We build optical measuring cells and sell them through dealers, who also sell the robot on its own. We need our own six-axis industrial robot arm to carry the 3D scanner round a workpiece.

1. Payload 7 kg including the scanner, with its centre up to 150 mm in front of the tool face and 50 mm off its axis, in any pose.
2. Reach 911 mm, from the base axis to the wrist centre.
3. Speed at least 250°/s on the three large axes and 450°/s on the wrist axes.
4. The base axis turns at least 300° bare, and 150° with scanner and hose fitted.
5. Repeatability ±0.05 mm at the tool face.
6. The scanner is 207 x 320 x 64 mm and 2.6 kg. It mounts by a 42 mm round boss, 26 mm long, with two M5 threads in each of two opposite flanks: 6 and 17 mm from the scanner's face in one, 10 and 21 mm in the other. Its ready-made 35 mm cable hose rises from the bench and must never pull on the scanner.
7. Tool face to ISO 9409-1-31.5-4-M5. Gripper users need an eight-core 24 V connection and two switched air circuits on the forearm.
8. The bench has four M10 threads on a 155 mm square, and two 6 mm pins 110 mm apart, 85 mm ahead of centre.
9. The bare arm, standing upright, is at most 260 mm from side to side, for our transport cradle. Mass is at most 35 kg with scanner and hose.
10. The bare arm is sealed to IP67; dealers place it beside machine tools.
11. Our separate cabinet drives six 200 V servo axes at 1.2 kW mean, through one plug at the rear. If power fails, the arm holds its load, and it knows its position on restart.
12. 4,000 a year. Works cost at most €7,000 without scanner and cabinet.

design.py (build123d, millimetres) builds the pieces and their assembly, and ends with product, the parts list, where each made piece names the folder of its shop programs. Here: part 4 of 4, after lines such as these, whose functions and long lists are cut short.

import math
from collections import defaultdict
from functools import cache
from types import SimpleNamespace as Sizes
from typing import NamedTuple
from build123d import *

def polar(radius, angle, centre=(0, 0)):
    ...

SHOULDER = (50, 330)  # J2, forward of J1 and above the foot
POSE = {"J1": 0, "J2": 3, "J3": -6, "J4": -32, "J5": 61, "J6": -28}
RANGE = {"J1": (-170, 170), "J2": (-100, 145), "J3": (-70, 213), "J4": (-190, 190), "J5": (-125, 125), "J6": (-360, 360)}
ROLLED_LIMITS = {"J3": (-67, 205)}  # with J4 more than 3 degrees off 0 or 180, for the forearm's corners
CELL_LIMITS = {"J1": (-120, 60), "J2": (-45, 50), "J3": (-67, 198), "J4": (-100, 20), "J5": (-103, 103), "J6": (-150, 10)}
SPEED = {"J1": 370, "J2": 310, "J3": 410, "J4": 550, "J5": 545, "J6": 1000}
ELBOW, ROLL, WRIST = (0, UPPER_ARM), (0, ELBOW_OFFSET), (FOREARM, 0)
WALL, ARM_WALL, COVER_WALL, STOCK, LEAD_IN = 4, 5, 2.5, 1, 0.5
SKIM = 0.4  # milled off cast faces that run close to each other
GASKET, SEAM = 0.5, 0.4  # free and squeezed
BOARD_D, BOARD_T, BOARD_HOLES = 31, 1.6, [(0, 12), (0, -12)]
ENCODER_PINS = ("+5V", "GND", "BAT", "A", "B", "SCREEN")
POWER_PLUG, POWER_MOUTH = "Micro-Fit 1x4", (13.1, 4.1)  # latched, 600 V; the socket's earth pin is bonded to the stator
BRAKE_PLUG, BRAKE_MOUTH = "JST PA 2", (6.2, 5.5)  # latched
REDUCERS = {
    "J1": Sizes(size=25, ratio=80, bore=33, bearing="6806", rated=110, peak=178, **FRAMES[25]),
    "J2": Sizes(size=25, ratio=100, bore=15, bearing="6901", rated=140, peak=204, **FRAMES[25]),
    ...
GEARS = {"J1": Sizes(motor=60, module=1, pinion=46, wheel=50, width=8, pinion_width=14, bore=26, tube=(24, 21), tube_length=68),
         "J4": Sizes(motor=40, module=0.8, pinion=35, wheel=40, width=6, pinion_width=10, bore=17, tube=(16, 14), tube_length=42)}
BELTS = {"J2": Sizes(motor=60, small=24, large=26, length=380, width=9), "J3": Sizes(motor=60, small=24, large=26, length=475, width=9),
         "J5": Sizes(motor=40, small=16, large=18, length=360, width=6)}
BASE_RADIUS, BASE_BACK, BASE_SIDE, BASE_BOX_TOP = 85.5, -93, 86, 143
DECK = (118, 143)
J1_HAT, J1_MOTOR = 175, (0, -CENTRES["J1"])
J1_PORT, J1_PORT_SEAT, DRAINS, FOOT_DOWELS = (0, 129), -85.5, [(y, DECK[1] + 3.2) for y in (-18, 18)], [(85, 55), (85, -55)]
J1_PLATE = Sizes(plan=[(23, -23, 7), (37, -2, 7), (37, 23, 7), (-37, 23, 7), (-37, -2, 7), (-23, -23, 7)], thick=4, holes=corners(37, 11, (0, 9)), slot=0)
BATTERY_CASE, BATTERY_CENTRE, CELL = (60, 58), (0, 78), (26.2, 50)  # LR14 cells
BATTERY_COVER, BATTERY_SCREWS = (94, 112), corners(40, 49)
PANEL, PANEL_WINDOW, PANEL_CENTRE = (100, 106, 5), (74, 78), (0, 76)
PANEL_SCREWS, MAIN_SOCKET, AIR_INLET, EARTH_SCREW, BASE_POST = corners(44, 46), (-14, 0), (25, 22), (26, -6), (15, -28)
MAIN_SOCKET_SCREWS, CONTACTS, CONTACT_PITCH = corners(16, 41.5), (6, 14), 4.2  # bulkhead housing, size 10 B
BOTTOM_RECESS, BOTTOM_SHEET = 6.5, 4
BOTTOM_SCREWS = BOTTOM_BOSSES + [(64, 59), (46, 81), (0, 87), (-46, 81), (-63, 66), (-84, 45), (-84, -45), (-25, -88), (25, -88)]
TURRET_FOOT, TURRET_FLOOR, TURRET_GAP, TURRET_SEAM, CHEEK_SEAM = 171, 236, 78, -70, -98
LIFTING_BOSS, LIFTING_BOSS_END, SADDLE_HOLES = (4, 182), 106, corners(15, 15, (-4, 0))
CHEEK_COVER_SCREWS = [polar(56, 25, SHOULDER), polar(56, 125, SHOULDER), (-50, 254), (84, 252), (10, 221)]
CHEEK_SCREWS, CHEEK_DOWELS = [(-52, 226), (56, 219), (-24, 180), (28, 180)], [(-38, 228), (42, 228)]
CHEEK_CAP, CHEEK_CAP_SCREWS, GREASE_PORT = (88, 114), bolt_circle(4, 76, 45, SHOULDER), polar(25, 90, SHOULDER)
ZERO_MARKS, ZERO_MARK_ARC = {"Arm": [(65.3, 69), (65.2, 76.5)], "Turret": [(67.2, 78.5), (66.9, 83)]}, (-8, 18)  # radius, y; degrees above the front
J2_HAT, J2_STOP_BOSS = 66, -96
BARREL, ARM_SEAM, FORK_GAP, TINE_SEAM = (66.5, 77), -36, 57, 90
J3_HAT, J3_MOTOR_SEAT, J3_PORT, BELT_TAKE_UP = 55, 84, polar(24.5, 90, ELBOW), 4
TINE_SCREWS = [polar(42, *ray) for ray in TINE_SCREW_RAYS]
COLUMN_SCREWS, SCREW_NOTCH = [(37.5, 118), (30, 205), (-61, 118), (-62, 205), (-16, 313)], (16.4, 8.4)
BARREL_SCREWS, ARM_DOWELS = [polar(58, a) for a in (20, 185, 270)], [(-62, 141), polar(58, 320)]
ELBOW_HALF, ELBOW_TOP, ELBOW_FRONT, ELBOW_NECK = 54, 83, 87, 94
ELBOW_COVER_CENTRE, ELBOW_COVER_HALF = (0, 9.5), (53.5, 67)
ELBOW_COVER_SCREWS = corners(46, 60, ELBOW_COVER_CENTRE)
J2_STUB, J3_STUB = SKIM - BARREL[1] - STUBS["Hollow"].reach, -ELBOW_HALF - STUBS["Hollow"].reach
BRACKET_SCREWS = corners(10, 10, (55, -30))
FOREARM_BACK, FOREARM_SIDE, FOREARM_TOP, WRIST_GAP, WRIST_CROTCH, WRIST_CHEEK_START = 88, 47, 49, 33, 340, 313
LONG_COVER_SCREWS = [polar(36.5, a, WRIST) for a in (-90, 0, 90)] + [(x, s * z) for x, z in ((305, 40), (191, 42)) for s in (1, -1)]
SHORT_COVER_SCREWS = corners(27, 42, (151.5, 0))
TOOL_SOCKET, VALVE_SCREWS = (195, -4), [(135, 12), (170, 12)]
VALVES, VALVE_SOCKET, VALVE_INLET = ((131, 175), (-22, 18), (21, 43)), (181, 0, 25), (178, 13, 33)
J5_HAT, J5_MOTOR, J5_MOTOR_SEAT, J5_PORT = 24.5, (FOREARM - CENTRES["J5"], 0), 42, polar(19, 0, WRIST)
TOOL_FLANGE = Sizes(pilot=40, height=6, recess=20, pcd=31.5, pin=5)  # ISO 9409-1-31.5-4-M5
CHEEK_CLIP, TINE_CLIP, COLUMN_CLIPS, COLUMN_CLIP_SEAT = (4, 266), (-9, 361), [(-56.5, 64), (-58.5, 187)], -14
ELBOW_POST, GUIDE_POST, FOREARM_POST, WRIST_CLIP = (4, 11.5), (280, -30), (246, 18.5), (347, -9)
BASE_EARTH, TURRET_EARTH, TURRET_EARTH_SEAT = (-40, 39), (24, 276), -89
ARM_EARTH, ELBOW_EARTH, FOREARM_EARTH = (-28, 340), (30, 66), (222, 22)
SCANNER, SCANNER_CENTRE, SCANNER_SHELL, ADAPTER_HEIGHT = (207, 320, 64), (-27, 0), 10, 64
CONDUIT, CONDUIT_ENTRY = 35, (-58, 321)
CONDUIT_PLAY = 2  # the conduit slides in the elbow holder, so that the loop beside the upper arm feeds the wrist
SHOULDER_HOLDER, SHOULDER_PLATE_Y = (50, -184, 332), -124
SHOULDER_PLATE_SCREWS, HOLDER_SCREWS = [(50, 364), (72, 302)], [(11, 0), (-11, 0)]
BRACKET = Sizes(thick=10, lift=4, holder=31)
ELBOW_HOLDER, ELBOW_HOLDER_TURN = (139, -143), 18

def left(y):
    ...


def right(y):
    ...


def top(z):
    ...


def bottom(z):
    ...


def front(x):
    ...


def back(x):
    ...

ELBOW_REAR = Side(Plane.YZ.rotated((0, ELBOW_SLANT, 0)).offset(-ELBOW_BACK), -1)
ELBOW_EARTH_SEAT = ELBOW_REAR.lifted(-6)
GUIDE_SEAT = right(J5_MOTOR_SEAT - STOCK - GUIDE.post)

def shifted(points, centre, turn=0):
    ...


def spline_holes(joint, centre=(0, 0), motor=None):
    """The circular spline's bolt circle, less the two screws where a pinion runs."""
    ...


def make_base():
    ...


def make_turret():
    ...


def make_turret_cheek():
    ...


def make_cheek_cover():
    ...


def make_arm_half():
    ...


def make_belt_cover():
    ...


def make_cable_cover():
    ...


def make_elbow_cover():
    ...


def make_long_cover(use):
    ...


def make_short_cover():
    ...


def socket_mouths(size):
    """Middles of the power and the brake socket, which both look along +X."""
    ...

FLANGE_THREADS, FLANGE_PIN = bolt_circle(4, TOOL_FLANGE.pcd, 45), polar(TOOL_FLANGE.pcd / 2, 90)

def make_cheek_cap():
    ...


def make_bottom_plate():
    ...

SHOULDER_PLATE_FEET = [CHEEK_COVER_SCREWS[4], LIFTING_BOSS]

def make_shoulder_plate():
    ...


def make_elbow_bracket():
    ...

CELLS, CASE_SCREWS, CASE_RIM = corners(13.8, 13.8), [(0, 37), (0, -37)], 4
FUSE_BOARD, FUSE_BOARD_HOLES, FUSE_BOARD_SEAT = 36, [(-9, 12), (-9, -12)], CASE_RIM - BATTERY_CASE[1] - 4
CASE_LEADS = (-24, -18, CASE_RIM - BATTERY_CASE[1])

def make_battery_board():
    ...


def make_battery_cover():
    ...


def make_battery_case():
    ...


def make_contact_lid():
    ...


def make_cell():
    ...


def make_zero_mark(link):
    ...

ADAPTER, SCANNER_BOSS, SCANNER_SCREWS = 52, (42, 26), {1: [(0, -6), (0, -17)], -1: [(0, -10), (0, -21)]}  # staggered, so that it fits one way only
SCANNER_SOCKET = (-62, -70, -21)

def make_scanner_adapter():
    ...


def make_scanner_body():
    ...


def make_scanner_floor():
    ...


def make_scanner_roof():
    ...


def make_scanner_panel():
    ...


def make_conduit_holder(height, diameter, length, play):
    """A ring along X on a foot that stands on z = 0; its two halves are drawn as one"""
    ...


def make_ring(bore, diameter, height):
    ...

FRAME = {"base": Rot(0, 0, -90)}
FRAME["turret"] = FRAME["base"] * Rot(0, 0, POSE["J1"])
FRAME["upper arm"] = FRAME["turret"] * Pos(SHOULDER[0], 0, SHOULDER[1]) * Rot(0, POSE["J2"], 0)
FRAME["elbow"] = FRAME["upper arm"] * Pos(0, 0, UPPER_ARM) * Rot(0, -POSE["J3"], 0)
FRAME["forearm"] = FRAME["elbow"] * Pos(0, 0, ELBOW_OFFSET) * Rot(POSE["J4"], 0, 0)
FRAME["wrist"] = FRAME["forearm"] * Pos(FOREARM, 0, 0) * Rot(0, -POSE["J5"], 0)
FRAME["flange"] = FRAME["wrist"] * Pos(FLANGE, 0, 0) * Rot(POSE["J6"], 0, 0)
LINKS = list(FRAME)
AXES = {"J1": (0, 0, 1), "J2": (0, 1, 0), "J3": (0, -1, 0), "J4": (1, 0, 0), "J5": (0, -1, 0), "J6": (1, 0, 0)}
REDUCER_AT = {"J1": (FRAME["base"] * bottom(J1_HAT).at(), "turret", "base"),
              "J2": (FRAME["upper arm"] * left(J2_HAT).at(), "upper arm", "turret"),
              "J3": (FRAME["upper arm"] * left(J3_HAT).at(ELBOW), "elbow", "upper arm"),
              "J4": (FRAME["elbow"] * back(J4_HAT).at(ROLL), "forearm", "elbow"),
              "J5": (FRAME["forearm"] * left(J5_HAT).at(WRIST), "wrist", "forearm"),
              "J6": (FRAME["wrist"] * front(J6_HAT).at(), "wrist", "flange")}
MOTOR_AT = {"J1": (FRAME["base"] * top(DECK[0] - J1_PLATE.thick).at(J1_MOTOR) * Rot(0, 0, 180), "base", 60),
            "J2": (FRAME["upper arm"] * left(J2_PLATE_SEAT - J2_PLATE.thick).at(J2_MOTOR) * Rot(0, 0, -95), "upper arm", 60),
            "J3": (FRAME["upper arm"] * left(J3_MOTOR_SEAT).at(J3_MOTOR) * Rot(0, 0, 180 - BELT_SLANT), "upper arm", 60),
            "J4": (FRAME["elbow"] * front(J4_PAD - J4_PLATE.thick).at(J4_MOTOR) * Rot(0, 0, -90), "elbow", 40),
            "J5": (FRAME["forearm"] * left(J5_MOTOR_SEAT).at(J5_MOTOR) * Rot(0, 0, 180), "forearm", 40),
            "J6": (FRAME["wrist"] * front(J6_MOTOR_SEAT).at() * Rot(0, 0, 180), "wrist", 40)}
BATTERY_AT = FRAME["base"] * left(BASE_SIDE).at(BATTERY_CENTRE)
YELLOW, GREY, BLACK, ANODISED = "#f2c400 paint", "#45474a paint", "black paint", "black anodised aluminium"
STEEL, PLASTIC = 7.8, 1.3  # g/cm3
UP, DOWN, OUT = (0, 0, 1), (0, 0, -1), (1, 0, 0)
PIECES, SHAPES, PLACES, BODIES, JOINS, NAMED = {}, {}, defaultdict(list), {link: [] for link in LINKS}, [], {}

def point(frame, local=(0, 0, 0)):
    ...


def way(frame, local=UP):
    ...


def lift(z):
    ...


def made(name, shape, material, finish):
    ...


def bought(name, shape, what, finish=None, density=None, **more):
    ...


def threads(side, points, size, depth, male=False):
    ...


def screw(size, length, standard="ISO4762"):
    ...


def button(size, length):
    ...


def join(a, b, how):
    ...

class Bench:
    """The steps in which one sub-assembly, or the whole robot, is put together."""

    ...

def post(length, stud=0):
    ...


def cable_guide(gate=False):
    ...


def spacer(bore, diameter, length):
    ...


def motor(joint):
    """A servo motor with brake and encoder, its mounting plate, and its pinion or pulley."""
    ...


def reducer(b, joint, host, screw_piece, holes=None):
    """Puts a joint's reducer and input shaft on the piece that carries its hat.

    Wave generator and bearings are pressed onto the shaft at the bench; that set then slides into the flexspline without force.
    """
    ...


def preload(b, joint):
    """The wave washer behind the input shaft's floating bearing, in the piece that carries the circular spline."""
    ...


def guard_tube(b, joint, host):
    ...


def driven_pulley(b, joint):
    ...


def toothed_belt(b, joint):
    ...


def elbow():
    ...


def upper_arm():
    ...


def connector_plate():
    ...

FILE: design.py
def robot():
    b, side = Bench(), (0, -1, 0)
    base = b.put(made("Base", make_base(), "aluminium A356", GREY), "base")
    b.grease_plug(6, "base", right(J1_PORT_SEAT), J1_PORT)
    b.earth_stud("base earth", "base", bottom(DECK[0]), BASE_EARTH)
    preload(b, "J1")
    t = Bench("turret")
    turret = t.put(made("Turret", make_turret(), "aluminium A356", YELLOW), "turret")
    t.screws(screw(4, 4, "ISO4026"), "turret", top(TURRET_FLOOR), SADDLE_HOLES)
    t.buffer("J1", "turret", bottom(TURRET_FOOT))
    guard_tube(t, "J1", turret)
    reducer(t, "J1", turret, screw(4, 30))
    b.mount(t, UP)
    b.screws(screw(5, 20), "base", bottom(J1_HAT - REDUCERS["J1"].length - 11), spline_holes("J1", motor=J1_MOTOR))
    b.mount(motor("J1"), DOWN)
    b.screws(screw(4, 12), "base", bottom(DECK[0] - J1_PLATE.thick), shifted(J1_PLATE.holes, J1_MOTOR))

    preload(b, "J2")
    b.mount(upper_arm(), way(FRAME["turret"], side), 250)
    b.screws(screw(5, 12), "turret", left(J2_HAT + REDUCERS["J2"].length + 4.5), spline_holes("J2", SHOULDER))
    b.screws(screw(6, 6, "ISO4026"), "turret", left(CHEEK_CAP[1]), [GREASE_PORT])
    b.screws(made("Cheek cap", make_cheek_cap(), "aluminium 6061-T6", YELLOW), "turret", left(CHEEK_CAP[1]), [SHOULDER])
    b.screws(button(3, 8), "turret", left(CHEEK_CAP[1] + 2), CHEEK_CAP_SCREWS)
    for name, link, (x, z), host in (("Arm", "upper arm", (0, 0), "Upper arm-1"), ("Turret", "turret", SHOULDER, turret)):
        mark = bought(f"{name} zero mark", make_zero_mark(name), "self-adhesive witness plate for mastering, aluminium 0.5", "aluminium", 2.7)
        join(b.put(mark, link, FRAME[link] * Pos(x, 0, z) * Rot(0, -ZERO_MARK_ARC[1], 0), OUT, 60), host, "glue")

    link = "upper arm"
    preload(b, "J3")
    b.mount(elbow(), way(FRAME[link], side), 400)
    b.screws(screw(4, 10), link, left(TINE_SEAM - 4.2), spline_holes("J3", ELBOW))
    b.grease_plug(4, link, left(TINE_SEAM), J3_PORT)
    driven_pulley(b, "J3")
    toothed_belt(b, "J3")
    for name, spot in zip(("barrel", "column"), COLUMN_CLIPS):
        b.clip(name, 14, link, right(COLUMN_CLIP_SEAT), spot, 0)
    b.dowels(link, right(ARM_SEAM), ARM_DOWELS, "Upper arm-1")
    half = Bench("right half")
    shell = half.put(made("Upper arm right half", make_arm_half(), "aluminium A356", YELLOW), link)
    half.stub_bearing("Hollow", link, right(SKIM - BARREL[1]), shell, "turret")
    half.buffer("J3", link, left(-FORK_GAP), ELBOW)
    half.earth_stud("arm earth", link, right(-FORK_GAP - 7), ARM_EARTH)
    b.mount(half, way(FRAME[link], side))
    b.screws(screw(4, 25), link, right(ARM_SEAM - 16), COLUMN_SCREWS + BARREL_SCREWS)
    b.stub("Hollow", link, right(J3_STUB), ELBOW)
    b.clip("tine", 11, link, right(-FORK_GAP - 7), TINE_CLIP, 0)
    hanger = Bench("elbow clip")
    hanger.screws(post(35), "elbow", bottom(ELBOW_TOP - 5), [ELBOW_POST])
    hanger.clip("elbow", 11, "elbow", bottom(ELBOW_TOP - 40), ELBOW_POST, 90)
    b.mount(hanger, way(FRAME["elbow"], (-1, 0, 0)))
    b.screws(screw(4, 10, "ISO10642"), "elbow", top(ELBOW_TOP), [ELBOW_POST])
    b.screws(cable_guide(gate=True), "forearm", GUIDE_SEAT, [GUIDE_POST])
    b.clip("forearm", 10, "forearm", right(J5_MOTOR_SEAT - STOCK - 35), FOREARM_POST, 90)

    link = "turret"
    b.dowels(link, right(TURRET_SEAM), CHEEK_DOWELS, turret)
    cheek = Bench("right cheek")
    cheek.put(made("Turret cheek", make_turret_cheek(), "aluminium A356", YELLOW), link)
    cheek.buffer("J2", link, left(-TURRET_GAP - SKIM), SHOULDER)
    cheek.earth_stud("turret earth", link, right(TURRET_EARTH_SEAT), TURRET_EARTH)
    b.mount(cheek, way(FRAME[link], side))
    b.screws(screw(5, 20), link, right(TURRET_SEAM - 8), CHEEK_SCREWS)
    b.stub("Hollow", link, right(J2_STUB), SHOULDER)
    b.clip("cheek", 14, link, right(-TURRET_GAP - 7), CHEEK_CLIP, 180)

    link = "base"
    b.gasket("Connector plate", link, back(BASE_BACK))
    b.mount(connector_plate(), way(FRAME[link], (-1, 0, 0)))
    b.screws(screw(4, 12), link, back(BASE_BACK - SEAM - PANEL[2]), shifted(PANEL_SCREWS, PANEL_CENTRE))
    case, face, box = "battery case for 4 LR14 cells in series, PA6, with latching contact lid, leads and brass inserts", left(BASE_SIDE), Bench("battery box")
    box.put(bought("Battery case", make_battery_case(), case, "black plastic", 0.7, threads=threads(bottom(FUSE_BOARD_SEAT), FUSE_BOARD_HOLES, 3, 7.5)), link, BATTERY_AT)
    box.put(made("Battery board", make_battery_board(), "FR4", "green plastic"), link, BATTERY_AT * bottom(FUSE_BOARD_SEAT).at())
    box.each(button(3, 8), link, [BATTERY_AT * spot for spot in bottom(FUSE_BOARD_SEAT - BOARD_T).spots(FUSE_BOARD_HOLES)])
    b.mount(box, way(BATTERY_AT))
    b.screws(button(3, 8), link, face.lifted(2), shifted(CASE_SCREWS, BATTERY_CENTRE))
    b.screws(bought("Backup cell", make_cell(), "alkaline cell LR14, 1.5 V", "steel", 2.6), link, face.lifted(CASE_RIM - 3 - CELL[1]), shifted(CELLS, BATTERY_CENTRE))
    b.screws(bought("Battery contact lid", make_contact_lid(), case, "black plastic", PLASTIC), link, face, [BATTERY_CENTRE])
    covers(b)
    dress(b)
    return b


def covers(b):
    def cover(name, shape, gasket, link, side, at, piece, seat, points, finish=YELLOW):
        b.gasket(gasket, link, side)
        b.unit([(made(name, shape, "aluminium A380", finish), link, FRAME[link] * at)], way(FRAME[link] * side.at()))
        b.screws(piece, link, side.lifted(seat), points)

    here, m4, m3 = Location(), screw(4, 10), screw(3, 8)
    cover("Battery cover", make_battery_cover(), "Battery cover", "base", left(BASE_SIDE), left(BASE_SIDE).at(BATTERY_CENTRE), m4, 3, shifted(BATTERY_SCREWS, BATTERY_CENTRE), GREY)
    cover("Cheek cover", make_cheek_cover(), "Cheek cover", "turret", right(CHEEK_SEAM), here, m4, 3, CHEEK_COVER_SCREWS[:4])
    cover("Tine belt cover", make_belt_cover(), "Tine cover", "upper arm", left(TINE_SEAM), here, m4, 3, TINE_SCREWS)
    cover("Tine cable cover", make_cable_cover(), "Tine cover", "upper arm", right(-TINE_SEAM), here, m4, 3, TINE_SCREWS)
    cover("Elbow cover", make_elbow_cover(), "Elbow cover", "elbow", ELBOW_REAR, ELBOW_REAR.at(ELBOW_COVER_CENTRE), m4, 3, ELBOW_COVER_SCREWS)
    for use, side in (("belt", left(FOREARM_SIDE)), ("cable", right(-FOREARM_SIDE))):
        cover(f"Forearm {use} cover", make_long_cover(use), "Long cover", "forearm", side, side.at(), m3, 2, LONG_COVER_SCREWS)
        cover("Forearm short cover", make_short_cover(), "Short cover", "forearm", side, side.at(), m3, 2, SHORT_COVER_SCREWS)
    b.gasket("Bottom plate", "base", bottom(BOTTOM_RECESS))
    floor = BOTTOM_RECESS - SEAM - BOTTOM_SHEET
    b.put(made("Bottom plate", make_bottom_plate(), "aluminium 5052-H32", "aluminium"), "base", FRAME["base"] * lift(floor), DOWN)
    b.screws(button(3, 10), "base", bottom(floor), BOTTOM_SCREWS)

def dress(b):
    """The scanner, and the two holders of its conduit."""
    link, face, what = "flange", front(ADAPTER_HEIGHT), "optical 3D scanner with two cameras and a blue-light projector, 24 V"
    adapter = Bench("scanner adapter")
    body, = adapter.screws(made("Scanner adapter", make_scanner_adapter(), "aluminium 6061-T6", ANODISED), link, front(0), [(0, 0)])
    pin = bought("Dowel 5x10", make_ring(0, TOOL_FLANGE.pin - 0.01, 10), "parallel pin ISO 2338, 5 h8 x 10", "steel", STEEL)  # bonded into the adapter; slides in the tool face
    join(adapter.screws(pin, link, back(0).lifted(-5), [FLANGE_PIN])[0], body, "glue")
    b.mount(adapter, way(FRAME[link], OUT), 150)
    b.screws(screw(5, 12), link, front(5), FLANGE_THREADS)
    at, holes = FRAME[link] * face.at(), threads(front(SCANNER_BOSS[0] / 2), SCANNER_SCREWS[1], 5, 10) + threads(back(-SCANNER_BOSS[0] / 2), SCANNER_SCREWS[-1], 5, 10)
    b.unit([(bought("Scanner floor", make_scanner_floor(), what, "#9c2430 paint", grams=450, threads=holes), link, at),
            (bought("Scanner body", make_scanner_body(), what, "#26242a plastic", grams=1500), link, at),
            (bought("Scanner roof", make_scanner_roof(), what, "#9c2430 paint", grams=450), link, at),
            (bought("Scanner vent panel", make_scanner_panel(), what, "#f0e8ee paint", grams=160), link, at)], way(at))
    for side in (front(ADAPTER / 2 - 1), back(1 - ADAPTER / 2)):
        b.each(screw(5, 12), link, [at * spot for spot in side.spots(SCANNER_SCREWS[side.way])])

    def holder(group, name, link, at, height, diameter, length, plate, play=0):
        what = f"{'sliding' if play else 'gripping'} conduit holder {diameter} x {length} for size 29, PA6 with brass inserts"
        piece = bought(f"{name} conduit holder", make_conduit_holder(height, diameter, length, play), what, "black plastic", 0.9, threads=threads(bottom(0), HOLDER_SCREWS, 4, 11))
        NAMED[name] = {"by": group.put(piece, link, at), "at": point(at, (0, 0, height)), "along": way(at, OUT)}
        group.each(button(4, 20 if plate > 5 else 12), link, [at * s for s in bottom(-plate).spots(HOLDER_SCREWS)])

    link, group, face = "turret", Bench("shoulder holder"), right(SHOULDER_PLATE_Y)
    b.screws(spacer(4.3, 7.5, 10), link, face.lifted(-10), SHOULDER_PLATE_SCREWS)
    length = CHEEK_SEAM - SHOULDER_PLATE_Y
    b.screws(spacer(4.3, 7.5, length - 3), link, face.lifted(3 - length), SHOULDER_PLATE_FEET[:1])
    b.screws(post(length, 8), link, right(CHEEK_SEAM), [LIFTING_BOSS])
    group.screws(made("Shoulder plate", make_shoulder_plate(), "mild steel S235", BLACK), link, face, [(0, 0)])
    holder(group, "Shoulder", link, FRAME[link] * face.at(SHOULDER_HOLDER[::2], 3) * Rot(0, 0, 90), SHOULDER_PLATE_Y - 3 - SHOULDER_HOLDER[1], 56, 36, 3)
    b.mount(group, way(FRAME[link] * face.at()))
    b.screws(screw(4, 20), link, face.lifted(3), SHOULDER_PLATE_SCREWS)
    b.screws(screw(4, 35), link, face.lifted(3), SHOULDER_PLATE_FEET[:1])
    b.screws(screw(4, 10), link, face.lifted(3), [LIFTING_BOSS])

    link, group, face = "elbow", Bench("elbow holder"), top(ELBOW_TOP)
    b.screws(spacer(4.3, 9, BRACKET.lift), link, face, BRACKET_SCREWS)
    group.screws(made("Elbow bracket", make_elbow_bracket(), "aluminium 6061-T6", GREY), link, face.lifted(BRACKET.lift), [(0, 0)])
    face = face.lifted(BRACKET.lift + BRACKET.thick)
    holder(group, "Elbow", link, FRAME[link] * face.at(ELBOW_HOLDER) * Rot(0, 0, ELBOW_HOLDER_TURN), BRACKET.holder, 64, 40, BRACKET.thick, CONDUIT_PLAY)
    b.mount(group, way(FRAME[link]), 60)
    b.screws(button(4, 20), link, face, BRACKET_SCREWS)


# ================================================================ motion
def stage_ratio(joint):
    """Turns of the motor for one of the reducer's input."""
    return GEARS[joint].wheel / GEARS[joint].pinion if joint in GEARS else BELTS[joint].large / BELTS[joint].small


def mechanism():
    joints, couples, drives = [], [], []
    for (joint, axis), parent, child in zip(AXES.items(), LINKS, LINKS[1:]):
        at, along, r, parts = point(FRAME[child]), way(FRAME[child], axis), REDUCERS[joint], NAMED[joint, "motor"]
        motor_at, link, _ = MOTOR_AT[joint]
        rotor, fast = f"{joint} rotor", f"{joint} input" if r.bearing else f"{joint} rotor"
        joints += [{"name": joint, "type": "hinge", "on": parent, "moves": child, "at": at, "axis": along, "range": [v - POSE[joint] for v in RANGE[joint]],
                    "soft_limits": [v - POSE[joint] for v in CELL_LIMITS[joint]]},
                   {"name": rotor, "type": "hinge", "on": link, "moves": rotor, "at": point(motor_at), "axis": along}]
        ratio = {"J2": -r.ratio - 1, "J6": r.ratio + 1}.get(joint, -r.ratio)  # one more where the motor sits with the hat
        couples.append({"follows": fast, "drive": joint, "ratio": ratio, "between": NAMED[joint, "reducer"], "unit": True})
        if r.bearing:
            joints.append({"name": fast, "type": "hinge", "on": link, "moves": fast, "at": point(REDUCER_AT[joint][0]), "axis": along})
        if joint in GEARS:
            couples.append({"follows": rotor, "drive": fast, "ratio": -stage_ratio(joint), "between": [NAMED[joint, "driver"], NAMED[joint, "shaft"]]})
        if joint in BELTS:
            couples.append({"follows": rotor, "drive": fast, "ratio": stage_ratio(joint), "between": [NAMED[joint, "driver"], NAMED[joint, "driven"]], "belt": NAMED[joint, "belt"]})
        drives.append({"joint": joint, "by": [parts.stator, parts.rotor], "rated": r.rated, "peak": r.peak, "speed": SPEED[joint], "brake": True})
    return {"joints": joints, "couples": couples, "drives": drives}


# The scanner is brought to four views of a workpiece, and rests at each for the exposure.
VIEWS = [(20, 25, -15, 0, -20, -70), (55, 45, 10, 15, -55, -140), (-115, 30, -20, -90, 50, 0), (-20, -20, 25, 10, 75, -60)]


def show():
    assert all(low <= view[list(POSE).index(joint)] <= high for view in VIEWS for limits in (ROLLED_LIMITS, CELL_LIMITS) for joint, (low, high) in limits.items())
    moves = [{joint: angle - POSE[joint] for joint, angle in zip(POSE, view)} for view in VIEWS]
    return [step for move in moves for step in ({"move": move, "seconds": 1.2}, {"move": move, "seconds": 0.25})] + [{"move": dict.fromkeys(POSE, 0), "seconds": 1}]


# ================================================================ wiring
# The controller stands in a cabinet of its own, with the servo amplifier, the brake outputs and the stop buttons that cut the drives.
# Rails at the main socket:
#   200 V, three phases and earth for each motor, from the six-axis amplifier, which models each winding's heat
#     and holds each axis to its own CURRENT_LIMIT: the reducer's peak torque at 80 % efficiency
#   24 V, a switched pair for each brake, 0.3 A; 24 V 0.7 A for the tool socket and the two valves; both fused in the cabinet
#   5 V 0.1 A, an RS-485 pair and the cable's screen for each encoder
#   protective earth for connector plate and base, and a bonding conductor from stud to stud up to the wrist, 0.07 ohm in all
# From the four cells in the base, through the battery board's 250 mA fuse: 6 V for the encoders' turn counters.
# All of it runs in the arm harness. Between the clips its thin cables lie loose and greased, so that each twists by itself.
# It is laid into the open upper arm; right half, cheek and stubs go on over its ends, which are then drawn through the guard tubes
# with bare contacts. The J6 leads are a harness of their own, plugged on the bench and parted in the forearm.
# J4 twists the cables along the forearm: from the elbow clip they run through the guard tube and the loose guide under the J5 motor,
# and round the motor's front to the forearm clip above it, which is closed with J4 at zero.
CURRENT_LIMIT = {"J1": 4.4, "J2": 4, "J3": 2.4, "J4": 1.15, "J5": 1.15, "J6": 1.6}
PHASES = {"U": "red", "V": "white", "W": "black", "PE": "green-yellow"}
BRAKE_COLOURS = {"BK1": "yellow", "BK2": "grey"}
ENCODER_COLOURS = dict(zip(ENCODER_PINS, ("red", "black", "orange", "blue", "violet", "grey")))  # the last is the screen's drain wire
MOTOR_FEED = {60: (22, 3.3), 40: (24, 1.1)}  # AWG, rated amps
GAUGES, LAY = {22: (0.34, 1.15), 24: (0.21, 1), 28: (0.08, 0.78)}, {2: 2, 3: 2.15, 4: 2.41, 6: 2.7, 8: 3.3}  # mm2 and diameter of a core; diameter of a group, in cores
SHEATHS = {"power": ("PTFE robot cable, 600 V, jacketed", 0.4), "encoder": ("screened PTFE robot cable, twisted pairs", 0.6), "plain": ("PTFE robot cable, jacketed", 0.3)}
TAILS = {"power": (130, 90, 80, 135, 85, 12), "brake": (150, 100, 70, 145, 90, 28), "encoder": (150, 120, 80, 150, 100, 33)}  # J1 to J6
J4_BEND = Sizes(centre=(297, 0), radius=-GUIDE_POST[1])  # in the pocket ahead of the J5 motor
J4_WAY = [(110, 0), (140, -2), (170, -9), (200, -18), (230, -25), GUIDE_POST, *(polar(J4_BEND.radius, a, J4_BEND.centre) for a in range(-90, 91, 30))]  # x, z
CLIPS = ("base", "cheek", "barrel", "column", "tine", "elbow", "forearm")
WRIST_PLUGS = {"wrist power": ("Micro-Fit 2x3", (266, -34, -37)), "wrist encoder": ("JST PA 6", (266, -18, -39))}
TOOL_PINS = {"24V": "brown", "0V": "blue", "RI1": "white", "RI2": "green", "RI3": "pink", "RI4": "yellow", "RO7": "black", "RO8": "grey"}


def lead(link, *places):
    return [point(FRAME[link], p) for p in places]


def plug(copy, kind, frame, at, out=OUT, row=(0, 1, 0), **more):
    return {"on": copy, "by": kind, "at": point(frame, at), "out": way(frame, out), "row": way(frame, row)} | more


def wire(net, start, end, gauge, colour, amps):
    return [net, start, end, f"AWG{gauge} flex PTFE {colour}", amps]


def motor_plugs(joint, **more):
    (at, _, size), parts = MOTOR_AT[joint], NAMED[joint, "motor"]
    power, brake = socket_mouths(size)
    ends = {"power": plug(parts.winding, POWER_PLUG, at, power), "brake": plug(parts.brake, BRAKE_PLUG, at, brake), "encoder": {"board": parts.board, "ref": "J1"}}
    return {f"{joint} {kind}": end | {"keyed": "label"} | more for kind, end in ends.items()}


def motor_cores(joint):
    """The (net, colour, amps) of each of a motor's plugs, from pin 1 on."""
    amps = min(MOTOR_FEED[MOTOR_AT[joint][2]][1], CURRENT_LIMIT[joint])
    return {"power": [(net, colour, 0) if net == "PE" else (f"{joint} {net}", colour, amps) for net, colour in PHASES.items()],
            "brake": [(f"{joint} {net}", colour, 0.3) for net, colour in BRAKE_COLOURS.items()],
            "encoder": [(net, colour, 0.1) for net, colour in ENCODER_COLOURS.items()]}


def arm_harness():
    base, fore, wall = FRAME["base"], FRAME["forearm"], BASE_BACK - SEAM
    main, air, earth = shifted([MAIN_SOCKET, AIR_INLET, EARTH_SCREW], PANEL_CENTRE)
    grid = [((k - (CONTACTS[0] - 1) / 2) * CONTACT_PITCH, (row - (CONTACTS[1] - 1) / 2) * CONTACT_PITCH) for row in range(CONTACTS[1]) for k in range(CONTACTS[0])]
    contacts = {str(pin): point(base, (wall + 1, main[0] + y, main[1] + z)) for pin, (y, z) in [*enumerate(grid, 1), ("PE1", (0, -31)), ("PE2", (0, 31))]}
    in_base, in_elbow, in_forearm = {"after": "@connector plate"}, {"after": "@elbow clip"}, {"after": NAMED["forearm"]["by"]}
    threaded = {"fitted_in_place": True}
    ends = {"main": plug("Main socket insert-1", "spring", base, (wall + 1, *main), pins=contacts, **in_base),
            "plate earth": plug(NAMED["plate earth"], "ring M4", base, (wall, *earth), UP, OUT, **in_base),
            "base earth": plug(NAMED["base earth"], "ring M4", base, (*BASE_EARTH, DECK[0]), (-1, 0, 0), DOWN, **in_base),
            "elbow earth": plug(NAMED["elbow earth"], "ring M4", FRAME["elbow"] * ELBOW_EARTH_SEAT.at(ELBOW_EARTH), (0, 0, 0), (0, 1, 0), UP, **in_elbow),
            "air": plug("Air inlet-1", "fitting", base, (wall + 16 - PANEL[2], *air), **in_base),
            "battery": {"board": "Battery board-1", "ref": "J2", "after": "@battery box"},
            "valves": plug("Valve block-1", "JST PH 3", fore, VALVE_SOCKET, **in_forearm, **threaded),
            "manifold": plug("Valve block-1", "fitting", fore, VALVE_INLET, **in_forearm),
            "tool": plug("Tool socket-1", "JST GH 8", fore, (*TOOL_SOCKET, FOREARM_TOP - 10), DOWN, **in_forearm, **threaded)}
    for name, link, (x, z), y, clip in (("turret earth", "turret", TURRET_EARTH, TURRET_EARTH_SEAT, "cheek"), ("arm earth", "upper arm", ARM_EARTH, -FORK_GAP - 7, "tine"),
                                        ("forearm earth", "forearm", FOREARM_EARTH, J5_MOTOR_SEAT - STOCK / 2, "forearm")):
        ends[name] = plug(NAMED[name], "ring M4", FRAME[link], (x, y, z), DOWN, (0, -1, 0), after=NAMED[clip]["by"])
    for name, (kind, at) in WRIST_PLUGS.items():
        ends[name] = plug("Forearm-1", kind, fore, at, (-1, 0, 0), mates=f"Wrist.{name}", **in_forearm, **threaded)
    for joint, step in (("J1", in_base), ("J2", {}), ("J3", {}), ("J4", in_elbow), ("J5", in_forearm | threaded)):
        ends |= motor_plugs(joint, **step)
    power_pins, signal_pins = iter(range(1, 37)), iter(range(37, len(grid) + 1))
    wires, cables = [], [{"kind": "PU hose 4x2.5", "d": 4, "from": "air", "to": "manifold"}]

    def cable(end, pins, gauge, cores, sheath="plain", first=1):
        """A cable from the main socket to one plug; gives each net's contact."""
        starts, (area, core), (kind, wall) = {net: next(pins) for net, *_ in cores}, GAUGES[gauge], SHEATHS[sheath]
        cables.append({"kind": f"{len(cores)}x{area} {kind}", "d": round(LAY[len(cores)] * core + wall, 1), "from": "main", "to": end,
                       "cores": [[net, str(starts[net]), str(pin), colour, amps] for pin, (net, colour, amps) in enumerate(cores, first)]})
        return starts

    for axis, (joint, (_, _, size)) in enumerate(MOTOR_AT.items(), 1):
        cores, parted = motor_cores(joint), joint == "J6"
        end = "wrist" if parted else joint
        cable(f"{end} power", power_pins, MOTOR_FEED[size][0], cores["power"][:3 if parted else 4], "power")
        cable("wrist power" if parted else f"{joint} brake", power_pins, 28, cores["brake"], first=5 if parted else 1)
        starts = cable(f"{end} encoder", signal_pins, 28, cores["encoder"], "encoder")
        wires += [wire(net, f"main.{starts[net]}", f"battery.{pin}", 28, ENCODER_COLOURS[net], 0.02) for net, pin in (("BAT", axis), ("GND", axis + 6))]
    cable("tool", signal_pins, 28, [(net, colour, 0.7 if "V" in net else 0.2) for net, colour in TOOL_PINS.items()])
    cable("valves", signal_pins, 28, [("RO1", "white", 0.05), ("RO2", "green", 0.05), ("0V", "blue", 0.05)])
    bond = ["main.PE2", "turret earth.1", "arm earth.1", "elbow earth.1", "forearm earth.1", "wrist power.4"]
    wires += [wire("PE", start, end, 18, PHASES["PE"], 0) for start, end in [("main.PE1", "plate earth.1"), ("main.PE2", "base earth.1"), *zip(bond, bond[1:])]]

    runs = [["main", 140, *lead("base", (-62, -12, 66), (-42, -6, 32), (-15, -1, 22)), "base"],
            ["main", 80, *lead("base", (-70, 0, 92), (-78, 20, 90)), "plate earth"],
            ["main", 100, *lead("base", (-70, -4, 98), (-66, 26, 112)), "base earth"],
            ["cheek", 68, *lead("turret", (-4, -99, 248), (8, -99, 241), (21, -95, 247)), "turret earth"],
            ["tine", 95, *lead("upper arm", (0, -72, 330), (-12, -72, 312), (-27, -68, 318)), "arm earth"],
            ["elbow", 62, *lead("elbow", (-16, 6, 36), (-21, 24, 40)), "elbow earth"],
            ["forearm", 78, *lead("forearm", (226, 10, 22), (222, 22, 0), (222, 36, -4)), "forearm earth"],
            ["air", 150, *lead("base", (-55, 27, 85), (-48, 27, 42), (-22, 12, 20)), "base"],
            ["battery", 115, *lead("base", (32, 24, 66), (28, 12, 32), (8, 3, 26)), "base"],
            ["base", 340, *lead("base", (0, 0, 115), (0, 0, 160)), *lead("turret", (-1, 0, 198), (-18, 0, 217), (-44, -16, 212), (-38, -44, 207), (-18, -66, 214), (-11, -86, 233)), "cheek"],
            ["cheek", 268, *lead("turret", (0, -99, 300), (26, -103, 321), (46, -96, 329), (50, -80, 330)), *lead("upper arm", (-3, -55, 1), (-25, -30, 18)), "barrel"],
            {"via": ["barrel", 130, "column"], "cover": "braid"},
            {"via": ["column", 202, *lead("upper arm", (-36, -32, 232), (-10, -60, 274), (2, -70, 322)), "tine"], "cover": "braid"},
            ["tine", 284, *lead("upper arm", (2, -80, 400), (1, -84, 428), (0, -66, 440)), *lead("elbow", (-8, -36, 5), (-22, -20, 22), (-17, -3, 35)), "elbow"],
            ["elbow", 434, *lead("elbow", (52, 0, 35)), *lead("forearm", *((x, 0, z) for x, z in J4_WAY)), "forearm"],
            ["forearm", 65, *lead("forearm", (208, 4, 26)), "valves"],
            ["forearm", 68, *lead("forearm", (210, 9, 33)), "manifold"],
            ["forearm", 72, *lead("forearm", (222, -4, 22), (206, -7, 15), (196, -5, 24)), "tool"],
            *[["forearm", 150, *lead("forearm", (218, y / 2, 20), (208, y - 4, -4), (226, y - 4, -32)), name] for name, (_, (_, y, _)) in WRIST_PLUGS.items()]]
    for kind, z1, y2, y3, x4, y5 in (("power", 51, -27, 21, 19, 4), ("brake", 29, -50, -2, 0, -15), ("encoder", 22, -54, -8, -6, -21)):
        tails = iter(TAILS[kind])
        runs += [["base", next(tails), *lead("base", (-10, -2, 76), (-32, -16, 82), (-58, -40, z1 + 18)), f"J1 {kind}"],
                 ["column", next(tails), *lead("upper arm", (-40, -22, 208), (-19, y2, 192)), f"J2 {kind}"],
                 ["column", next(tails), *lead("upper arm", (-36, y3 / 2 - 8, 211)), f"J3 {kind}"],
                 ["elbow", next(tails), *lead("elbow", (24, 12, 32), (22, 29, 8), (x4, 22, -26), (x4, 6, -33)), f"J4 {kind}"],
                 ["forearm", next(tails), *lead("forearm", (218, y5 / 2, 16), (235, y5, 0)), f"J5 {kind}"]]
    return {"name": "Arm", "after": NAMED["J3", "belt"], "ends": ends, "holds": {name: NAMED[name] for name in CLIPS}, "runs": runs, "wires": wires, "cables": cables}


def wrist_harness():
    """The J6 leads: loose wires, which twist between the tie post in the wrist and the clip on the forearm."""
    cores, hand = motor_cores("J6"), FRAME["wrist"]
    ends = motor_plugs("J6") | {name: plug("Forearm-1", kind, FRAME["forearm"], at, mates=f"Arm.{name}", after=NAMED["forearm"]["by"]) for name, (kind, at) in WRIST_PLUGS.items()}
    holds = {"wrist": NAMED["wrist"], "hand": {"tie": "Tie post-1", "at": point(hand, (0.6, -38, 0)), "along": way(hand, (0, 1, 0))}}
    wires = [wire(net, f"wrist {inline}.{first + k}", f"J6 {kind}.{1 + k}", 20 if net == "PE" else gauge, colour, amps)
             for kind, inline, first, gauge in (("power", "power", 1, 24), ("brake", "power", 5, 28), ("encoder", "encoder", 1, 28)) for k, (net, colour, amps) in enumerate(cores[kind])]
    runs = [["wrist power", 100, *lead("forearm", (296, -42, -24), (314, -45, -4)), "wrist"],
            {"via": ["wrist encoder", 120, *lead("forearm", (292, -30, -30), (308, -44, -4)), "wrist"], "cover": "twisted"},
            ["wrist", 85, *lead("forearm", (388, -47, 0), (408, -49, 0), (418, -45, 0)), "hand"],
            *[["hand", TAILS[kind][-1], *lead("wrist", spot), f"J6 {kind}"] for kind, spot in (("power", (3, -32, 0)), ("brake", (-6, -29, 5)), ("encoder", (-8, -27, -6)))]]
    return {"name": "Wrist", "after": "Tie post-1", "ends": ends, "holds": holds, "runs": runs, "wires": wires}


def battery_harness():
    ends = {"case": plug("Battery case-1", "lead", BATTERY_AT, CASE_LEADS, DOWN, pitch=2), "board": {"board": "Battery board-1", "ref": "J1"}}
    return {"name": "Battery", "after": "Battery board-1", "ends": ends, "runs": [["case", 40, "board"]],
            "wires": [["CELLS", "case.1", "board.1", "AWG24 flex PTFE red", 0.12], ["GND", "case.2", "board.2", "AWG24 flex PTFE black", 0.12]]}


def conduit():
    """The scanner's corrugated hose, from the cell's floor over the two holders; drawn smooth, without the ready-made cable in it"""
    def through(link, place, heading):
        return [link, point(FRAME[link], place), way(FRAME[link], Vector(heading).normalized())]

    def held(link, name):
        return [[link, [round(a + side * d, 3) for a, d in zip(NAMED[name]["at"], NAMED[name]["along"])], NAMED[name]["along"]] for side in (-20, 20)]

    scanner = FRAME["flange"] * front(ADAPTER_HEIGHT).at()
    return {"d": CONDUIT, "finish": "black plastic", "through": [
        through("base", (*CONDUIT_ENTRY, 0), UP), through("base", (*CONDUIT_ENTRY, 160), UP), through("base", (-190, 190, 293), (-0.4, -1, 0)),
        through("turret", (-165, -70, 278), (0.6, -1, -0.1)), through("turret", (5, -212, 255), (1, -0.2, 0.1)), *held("turret", "Shoulder"),
        through("upper arm", (-8, -254, 330), (0, -0.08, 1)), through("elbow", (35, -204, 104), (0.7, 0.5, 0.55)), *held("elbow", "Elbow"),
        through("elbow", (250, -158, 62), (0.25, -0.4, -1)), through("elbow", (335, -166, 3), (0.8, 0.7, 0)),
        ["flange", point(scanner, SCANNER_SOCKET), way(scanner, (0, 1, 0))]]}


def copies(piece):
    return [at * SHAPES[piece] for at in PLACES[piece]]


if __name__ == "__main__":
    order = robot().steps
    assembly = Compound(children=[
        *copies("Base"),  # Base
        *copies("Port plug M6x6, thread lock"),  # Port plug M6x6, thread lock
        *copies("Earth washer"),  # Earth washer
        *copies("Cap screw M4x6, thread lock"),  # Cap screw M4x6, thread lock
        *copies("Wave washer 42"),  # Wave washer 42
        *copies("Turret"),  # Turret
        *copies("Port plug M4x4, thread lock"),  # Port plug M4x4, thread lock
        *copies("Stop buffer M8"),  # Stop buffer M8
        *copies("J1 guard tube"),  # J1 guard tube
        *copies("J1 gear shaft"),  # J1 gear shaft
        *copies("Key 3x3x8"),  # Key 3x3x8
        *copies("J1 wave generator"),  # J1 wave generator
        *copies("Bearing 6806 inner ring"),  # Bearing 6806 inner ring
        *copies("Bearing 6806 outer ring"),  # Bearing 6806 outer ring
        *copies("O-ring 88x1"),  # O-ring 88x1
        *copies("J1 flexspline"),  # J1 flexspline
        *copies("J1 circular spline"),  # J1 circular spline
        *copies("J1 output bearing outer ring"),  # J1 output bearing outer ring
        *copies("J1 crossed rollers"),  # J1 crossed rollers
        *copies("J1 output oil seal"),  # J1 output oil seal
        *copies("Cap screw M4x30, thread lock"),  # Cap screw M4x30, thread lock
        *copies("Cap screw M5x20, thread lock"),  # Cap screw M5x20, thread lock
        *copies("Motor 60 housing"),  # Motor 60 housing
        *copies("Motor 60 stator"),  # Motor 60 stator
        *copies("Motor 60 winding"),  # Motor 60 winding
        *copies("Bearing 6901 inner ring"),  # Bearing 6901 inner ring
        *copies("Bearing 6901 outer ring"),  # Bearing 6901 outer ring
        *copies("Motor 60 shaft"),  # Motor 60 shaft
        *copies("Motor 60 rotor"),  # Motor 60 rotor
        *copies("Bearing 6800 inner ring"),  # Bearing 6800 inner ring
        *copies("Bearing 6800 outer ring"),  # Bearing 6800 outer ring
        *copies("Wave washer 19"),  # Wave washer 19
        *copies("Motor 60 shield"),  # Motor 60 shield
        *copies("Cap screw M3x10, thread lock"),  # Cap screw M3x10, thread lock
        *copies("Motor 60 brake"),  # Motor 60 brake
        *copies("Motor 60 brake disc"),  # Motor 60 brake disc
        *copies("Cap screw M3x20, thread lock"),  # Cap screw M3x20, thread lock
        *copies("Magnet holder"),  # Magnet holder
        *copies("Encoder magnet"),  # Encoder magnet
        *copies("Spacer 4x5"),  # Spacer 4x5
        *copies("Encoder board"),  # Encoder board
        *copies("Cap screw M2x10, thread lock"),  # Cap screw M2x10, thread lock
        *copies("Motor 60 cap"),  # Motor 60 cap
        *copies("Cap screw M3x12, thread lock"),  # Cap screw M3x12, thread lock
        *copies("Motor 60 oil seal"),  # Motor 60 oil seal
        *copies("J1 motor plate"),  # J1 motor plate
        *copies("Countersunk screw M4x10, thread lock"),  # Countersunk screw M4x10, thread lock
        *copies("J1 pinion"),  # J1 pinion
        *copies("End washer M4"),  # End washer M4
        *copies("Button screw M4x8, thread lock"),  # Button screw M4x8, thread lock
        *copies("Cap screw M4x12, thread lock"),  # Cap screw M4x12, thread lock
        *copies("Wave washer 24"),  # Wave washer 24
        *copies("Upper arm"),  # Upper arm
        *copies("J2 input shaft"),  # J2 input shaft
        *copies("J2 wave generator"),  # J2 wave generator
        *copies("J2 flexspline"),  # J2 flexspline
        *copies("J2 circular spline"),  # J2 circular spline
        *copies("J2 output bearing outer ring"),  # J2 output bearing outer ring
        *copies("J2 crossed rollers"),  # J2 crossed rollers
        *copies("J2 output oil seal"),  # J2 output oil seal
        *copies("J2 pulley"),  # J2 pulley
        *copies("J2 brake"),  # J2 brake
        *copies("J2 brake disc"),  # J2 brake disc
        *copies("J2 motor plate"),  # J2 motor plate
        *copies("Motor 60 pulley"),  # Motor 60 pulley
        *copies("J2 belt"),  # J2 belt
        *copies("Button screw M4x12, thread lock"),  # Button screw M4x12, thread lock
        *copies("Cap screw M5x12, thread lock"),  # Cap screw M5x12, thread lock
        *copies("Cheek cap"),  # Cheek cap
        *copies("Button screw M3x8, thread lock"),  # Button screw M3x8, thread lock
        *copies("Arm zero mark"),  # Arm zero mark
        *copies("Turret zero mark"),  # Turret zero mark
        *copies("Elbow housing"),  # Elbow housing
        *copies("Wave washer 27"),  # Wave washer 27
        *copies("Forearm"),  # Forearm
        *copies("Wave washer 15"),  # Wave washer 15
        *copies("Wrist body"),  # Wrist body
        *copies("Motor 40 housing"),  # Motor 40 housing
        *copies("Motor 40 stator"),  # Motor 40 stator
        *copies("Motor 40 winding"),  # Motor 40 winding
        *copies("Motor 40 shaft"),  # Motor 40 shaft
        *copies("Motor 40 rotor"),  # Motor 40 rotor
        *copies("Bearing 688 inner ring"),  # Bearing 688 inner ring
        *copies("Bearing 688 outer ring"),  # Bearing 688 outer ring
        *copies("Wave washer 16"),  # Wave washer 16
        *copies("Motor 40 shield"),  # Motor 40 shield
        *copies("Cap screw M2.5x10, thread lock"),  # Cap screw M2.5x10, thread lock
        *copies("Motor 40 brake"),  # Motor 40 brake
        *copies("Motor 40 brake disc"),  # Motor 40 brake disc
        *copies("Cap screw M2x16, thread lock"),  # Cap screw M2x16, thread lock
        *copies("Motor 40 cap"),  # Motor 40 cap
        *copies("Cap screw M2.5x12, thread lock"),  # Cap screw M2.5x12, thread lock
        *copies("Motor 40 oil seal"),  # Motor 40 oil seal
        *copies("J6 motor plate"),  # J6 motor plate
        *copies("Countersunk screw M3x10, thread lock"),  # Countersunk screw M3x10, thread lock
        *copies("Key 2x2x5"),  # Key 2x2x5
        *copies("Tie post"),  # Tie post
        *copies("O-ring 56x1"),  # O-ring 56x1
        *copies("J6 flexspline"),  # J6 flexspline
        *copies("J6 circular spline"),  # J6 circular spline
        *copies("J6 output bearing outer ring"),  # J6 output bearing outer ring
        *copies("J6 crossed rollers"),  # J6 crossed rollers
        *copies("J6 output oil seal"),  # J6 output oil seal
        *copies("Cap screw M3x25, thread lock"),  # Cap screw M3x25, thread lock
        *copies("J6 wave generator"),  # J6 wave generator
        *copies("End washer M3"),  # End washer M3
        *copies("Dowel 3x10"),  # Dowel 3x10
        *copies("Tool flange"),  # Tool flange
        *copies("Cap screw M3x8, thread lock"),  # Cap screw M3x8, thread lock
        *copies("J5 input shaft"),  # J5 input shaft
        *copies("J5 wave generator"),  # J5 wave generator
        *copies("Bearing 6700 inner ring"),  # Bearing 6700 inner ring
        *copies("Bearing 6700 outer ring"),  # Bearing 6700 outer ring
        *copies("O-ring 62x1"),  # O-ring 62x1
        *copies("J5 flexspline"),  # J5 flexspline
        *copies("J5 circular spline"),  # J5 circular spline
        *copies("J5 output bearing outer ring"),  # J5 output bearing outer ring
        *copies("J5 crossed rollers"),  # J5 crossed rollers
        *copies("J5 output oil seal"),  # J5 output oil seal
        *copies("Button screw M3x16, thread lock"),  # Button screw M3x16, thread lock
        *copies("Bearing 6808 inner ring"),  # Bearing 6808 inner ring
        *copies("Bearing 6808 outer ring"),  # Bearing 6808 outer ring
        *copies("Wrist face seal"),  # Wrist face seal
        *copies("Clip stud 30"),  # Clip stud 30
        *copies("Cable guide"),  # Cable guide
        *copies("Cable guide gate"),  # Cable guide gate
        *copies("Motor 40 pulley"),  # Motor 40 pulley
        *copies("Button screw M3x10, thread lock"),  # Button screw M3x10, thread lock
        *copies("J5 pulley"),  # J5 pulley
        *copies("J5 belt"),  # J5 belt
        *copies("Valve block"),  # Valve block
        *copies("Button screw M5x5, thread lock"),  # Button screw M5x5, thread lock
        *copies("Tool socket"),  # Tool socket
        *copies("Clip stud 35"),  # Clip stud 35
        *copies("Dowel 4x10"),  # Dowel 4x10
        *copies("Wrist cheek seal"),  # Wrist cheek seal
        *copies("Wrist cheek"),  # Wrist cheek
        *copies("Wrist stub"),  # Wrist stub
        *copies("Cable clip 4"),  # Cable clip 4
        *copies("J4 guard tube"),  # J4 guard tube
        *copies("J4 gear shaft"),  # J4 gear shaft
        *copies("J4 wave generator"),  # J4 wave generator
        *copies("Bearing 6704 inner ring"),  # Bearing 6704 inner ring
        *copies("Bearing 6704 outer ring"),  # Bearing 6704 outer ring
        *copies("J4 flexspline"),  # J4 flexspline
        *copies("J4 circular spline"),  # J4 circular spline
        *copies("J4 output bearing outer ring"),  # J4 output bearing outer ring
        *copies("J4 crossed rollers"),  # J4 crossed rollers
        *copies("J4 output oil seal"),  # J4 output oil seal
        *copies("Cap screw M3x16, thread lock"),  # Cap screw M3x16, thread lock
        *copies("J4 motor plate"),  # J4 motor plate
        *copies("J4 pinion"),  # J4 pinion
        *copies("Cap screw M4x10, thread lock"),  # Cap screw M4x10, thread lock
        *copies("J3 input shaft"),  # J3 input shaft
        *copies("J3 wave generator"),  # J3 wave generator
        *copies("O-ring 72x1"),  # O-ring 72x1
        *copies("J3 flexspline"),  # J3 flexspline
        *copies("J3 circular spline"),  # J3 circular spline
        *copies("J3 output bearing outer ring"),  # J3 output bearing outer ring
        *copies("J3 crossed rollers"),  # J3 crossed rollers
        *copies("J3 output oil seal"),  # J3 output oil seal
        *copies("Stub oil seal"),  # Stub oil seal
        *copies("J3 pulley"),  # J3 pulley
        *copies("J3 belt"),  # J3 belt
        *copies("Cable clip 14"),  # Cable clip 14
        *copies("Cable clip 11"),  # Cable clip 11
        *copies("Dowel 6x16"),  # Dowel 6x16
        *copies("Upper arm right half"),  # Upper arm right half
        *copies("Cap screw M4x25, thread lock"),  # Cap screw M4x25, thread lock
        *copies("Hollow stub"),  # Hollow stub
        *copies("Button screw M4x10, thread lock"),  # Button screw M4x10, thread lock
        *copies("Cable clip 10"),  # Cable clip 10
        *copies("Clip post 35"),  # Clip post 35
        *copies("Turret cheek"),  # Turret cheek
        *copies("Stop buffer M10"),  # Stop buffer M10
        *copies("Connector plate gasket"),  # Connector plate gasket
        *copies("Connector plate"),  # Connector plate
        *copies("Main socket housing"),  # Main socket housing
        *copies("Main socket insert"),  # Main socket insert
        *copies("Air inlet"),  # Air inlet
        *copies("Air inlet nut"),  # Air inlet nut
        *copies("Clip post 85"),  # Clip post 85
        *copies("Battery case"),  # Battery case
        *copies("Battery board"),  # Battery board
        *copies("Backup cell"),  # Backup cell
        *copies("Battery contact lid"),  # Battery contact lid
        *copies("Battery cover gasket"),  # Battery cover gasket
        *copies("Battery cover"),  # Battery cover
        *copies("Cheek cover gasket"),  # Cheek cover gasket
        *copies("Cheek cover"),  # Cheek cover
        *copies("Tine cover gasket"),  # Tine cover gasket
        *copies("Tine belt cover"),  # Tine belt cover
        *copies("Tine cable cover"),  # Tine cable cover
        *copies("Elbow cover gasket"),  # Elbow cover gasket
        *copies("Elbow cover"),  # Elbow cover
        *copies("Long cover gasket"),  # Long cover gasket
        *copies("Forearm belt cover"),  # Forearm belt cover
        *copies("Short cover gasket"),  # Short cover gasket
        *copies("Forearm short cover"),  # Forearm short cover
        *copies("Forearm cable cover"),  # Forearm cable cover
        *copies("Bottom plate gasket"),  # Bottom plate gasket
        *copies("Bottom plate"),  # Bottom plate
        *copies("Dowel 5x10"),  # Dowel 5x10
        *copies("Scanner adapter"),  # Scanner adapter
        *copies("Scanner floor"),  # Scanner floor
        *copies("Scanner body"),  # Scanner body
        *copies("Scanner roof"),  # Scanner roof
        *copies("Scanner vent panel"),  # Scanner vent panel
        *copies("Spacer 7.5x10"),  # Spacer 7.5x10
        *copies("Spacer 7.5x23"),  # Spacer 7.5x23
        *copies("Plate stand-off"),  # Plate stand-off
        *copies("Shoulder plate"),  # Shoulder plate
        *copies("Shoulder conduit holder"),  # Shoulder conduit holder
        *copies("Cap screw M4x20, thread lock"),  # Cap screw M4x20, thread lock
        *copies("Cap screw M4x35, thread lock"),  # Cap screw M4x35, thread lock
        *copies("Spacer 9x4"),  # Spacer 9x4
        *copies("Elbow bracket"),  # Elbow bracket
        *copies("Elbow conduit holder"),  # Elbow conduit holder
        *copies("Button screw M4x20, thread lock"),  # Button screw M4x20, thread lock
    ])
    product = {
        "name": "Six-axis industrial robot arm, 7 kg, 911 mm reach, with optical 3D scanner",
        "yearly": 4000,
        "pieces": PIECES,
        "bodies": BODIES,
        "joins": JOINS,
        **mechanism(),
        "tools": [{"on": "Tool flange-1", "at": point(FRAME["flange"]), "payload_kg": 7}],  # scanner and adapter are 2.7 kg of this, not a load on top of it
        "harnesses": [battery_harness(), wrist_harness(), arm_harness()],
        "cables": [conduit()],
        "order": order,
        "show": show(),
        "tolerances": {piece: {"features": [{"at": [x, ARM_SEAM + 4 * side, z], "position": 0.03} for x, z in ARM_DOWELS]} for piece, side in (("Upper arm", 1), ("Upper arm right half", -1))},
        "stands": False,
        "mounted": ["Base-1"],
        "spec": {"grams": 27000 + 3600, "volts": 200, "watts": 1200, "ip": 67},  # the arm, and an estimate for scanner, adapter, holders and conduit
    }
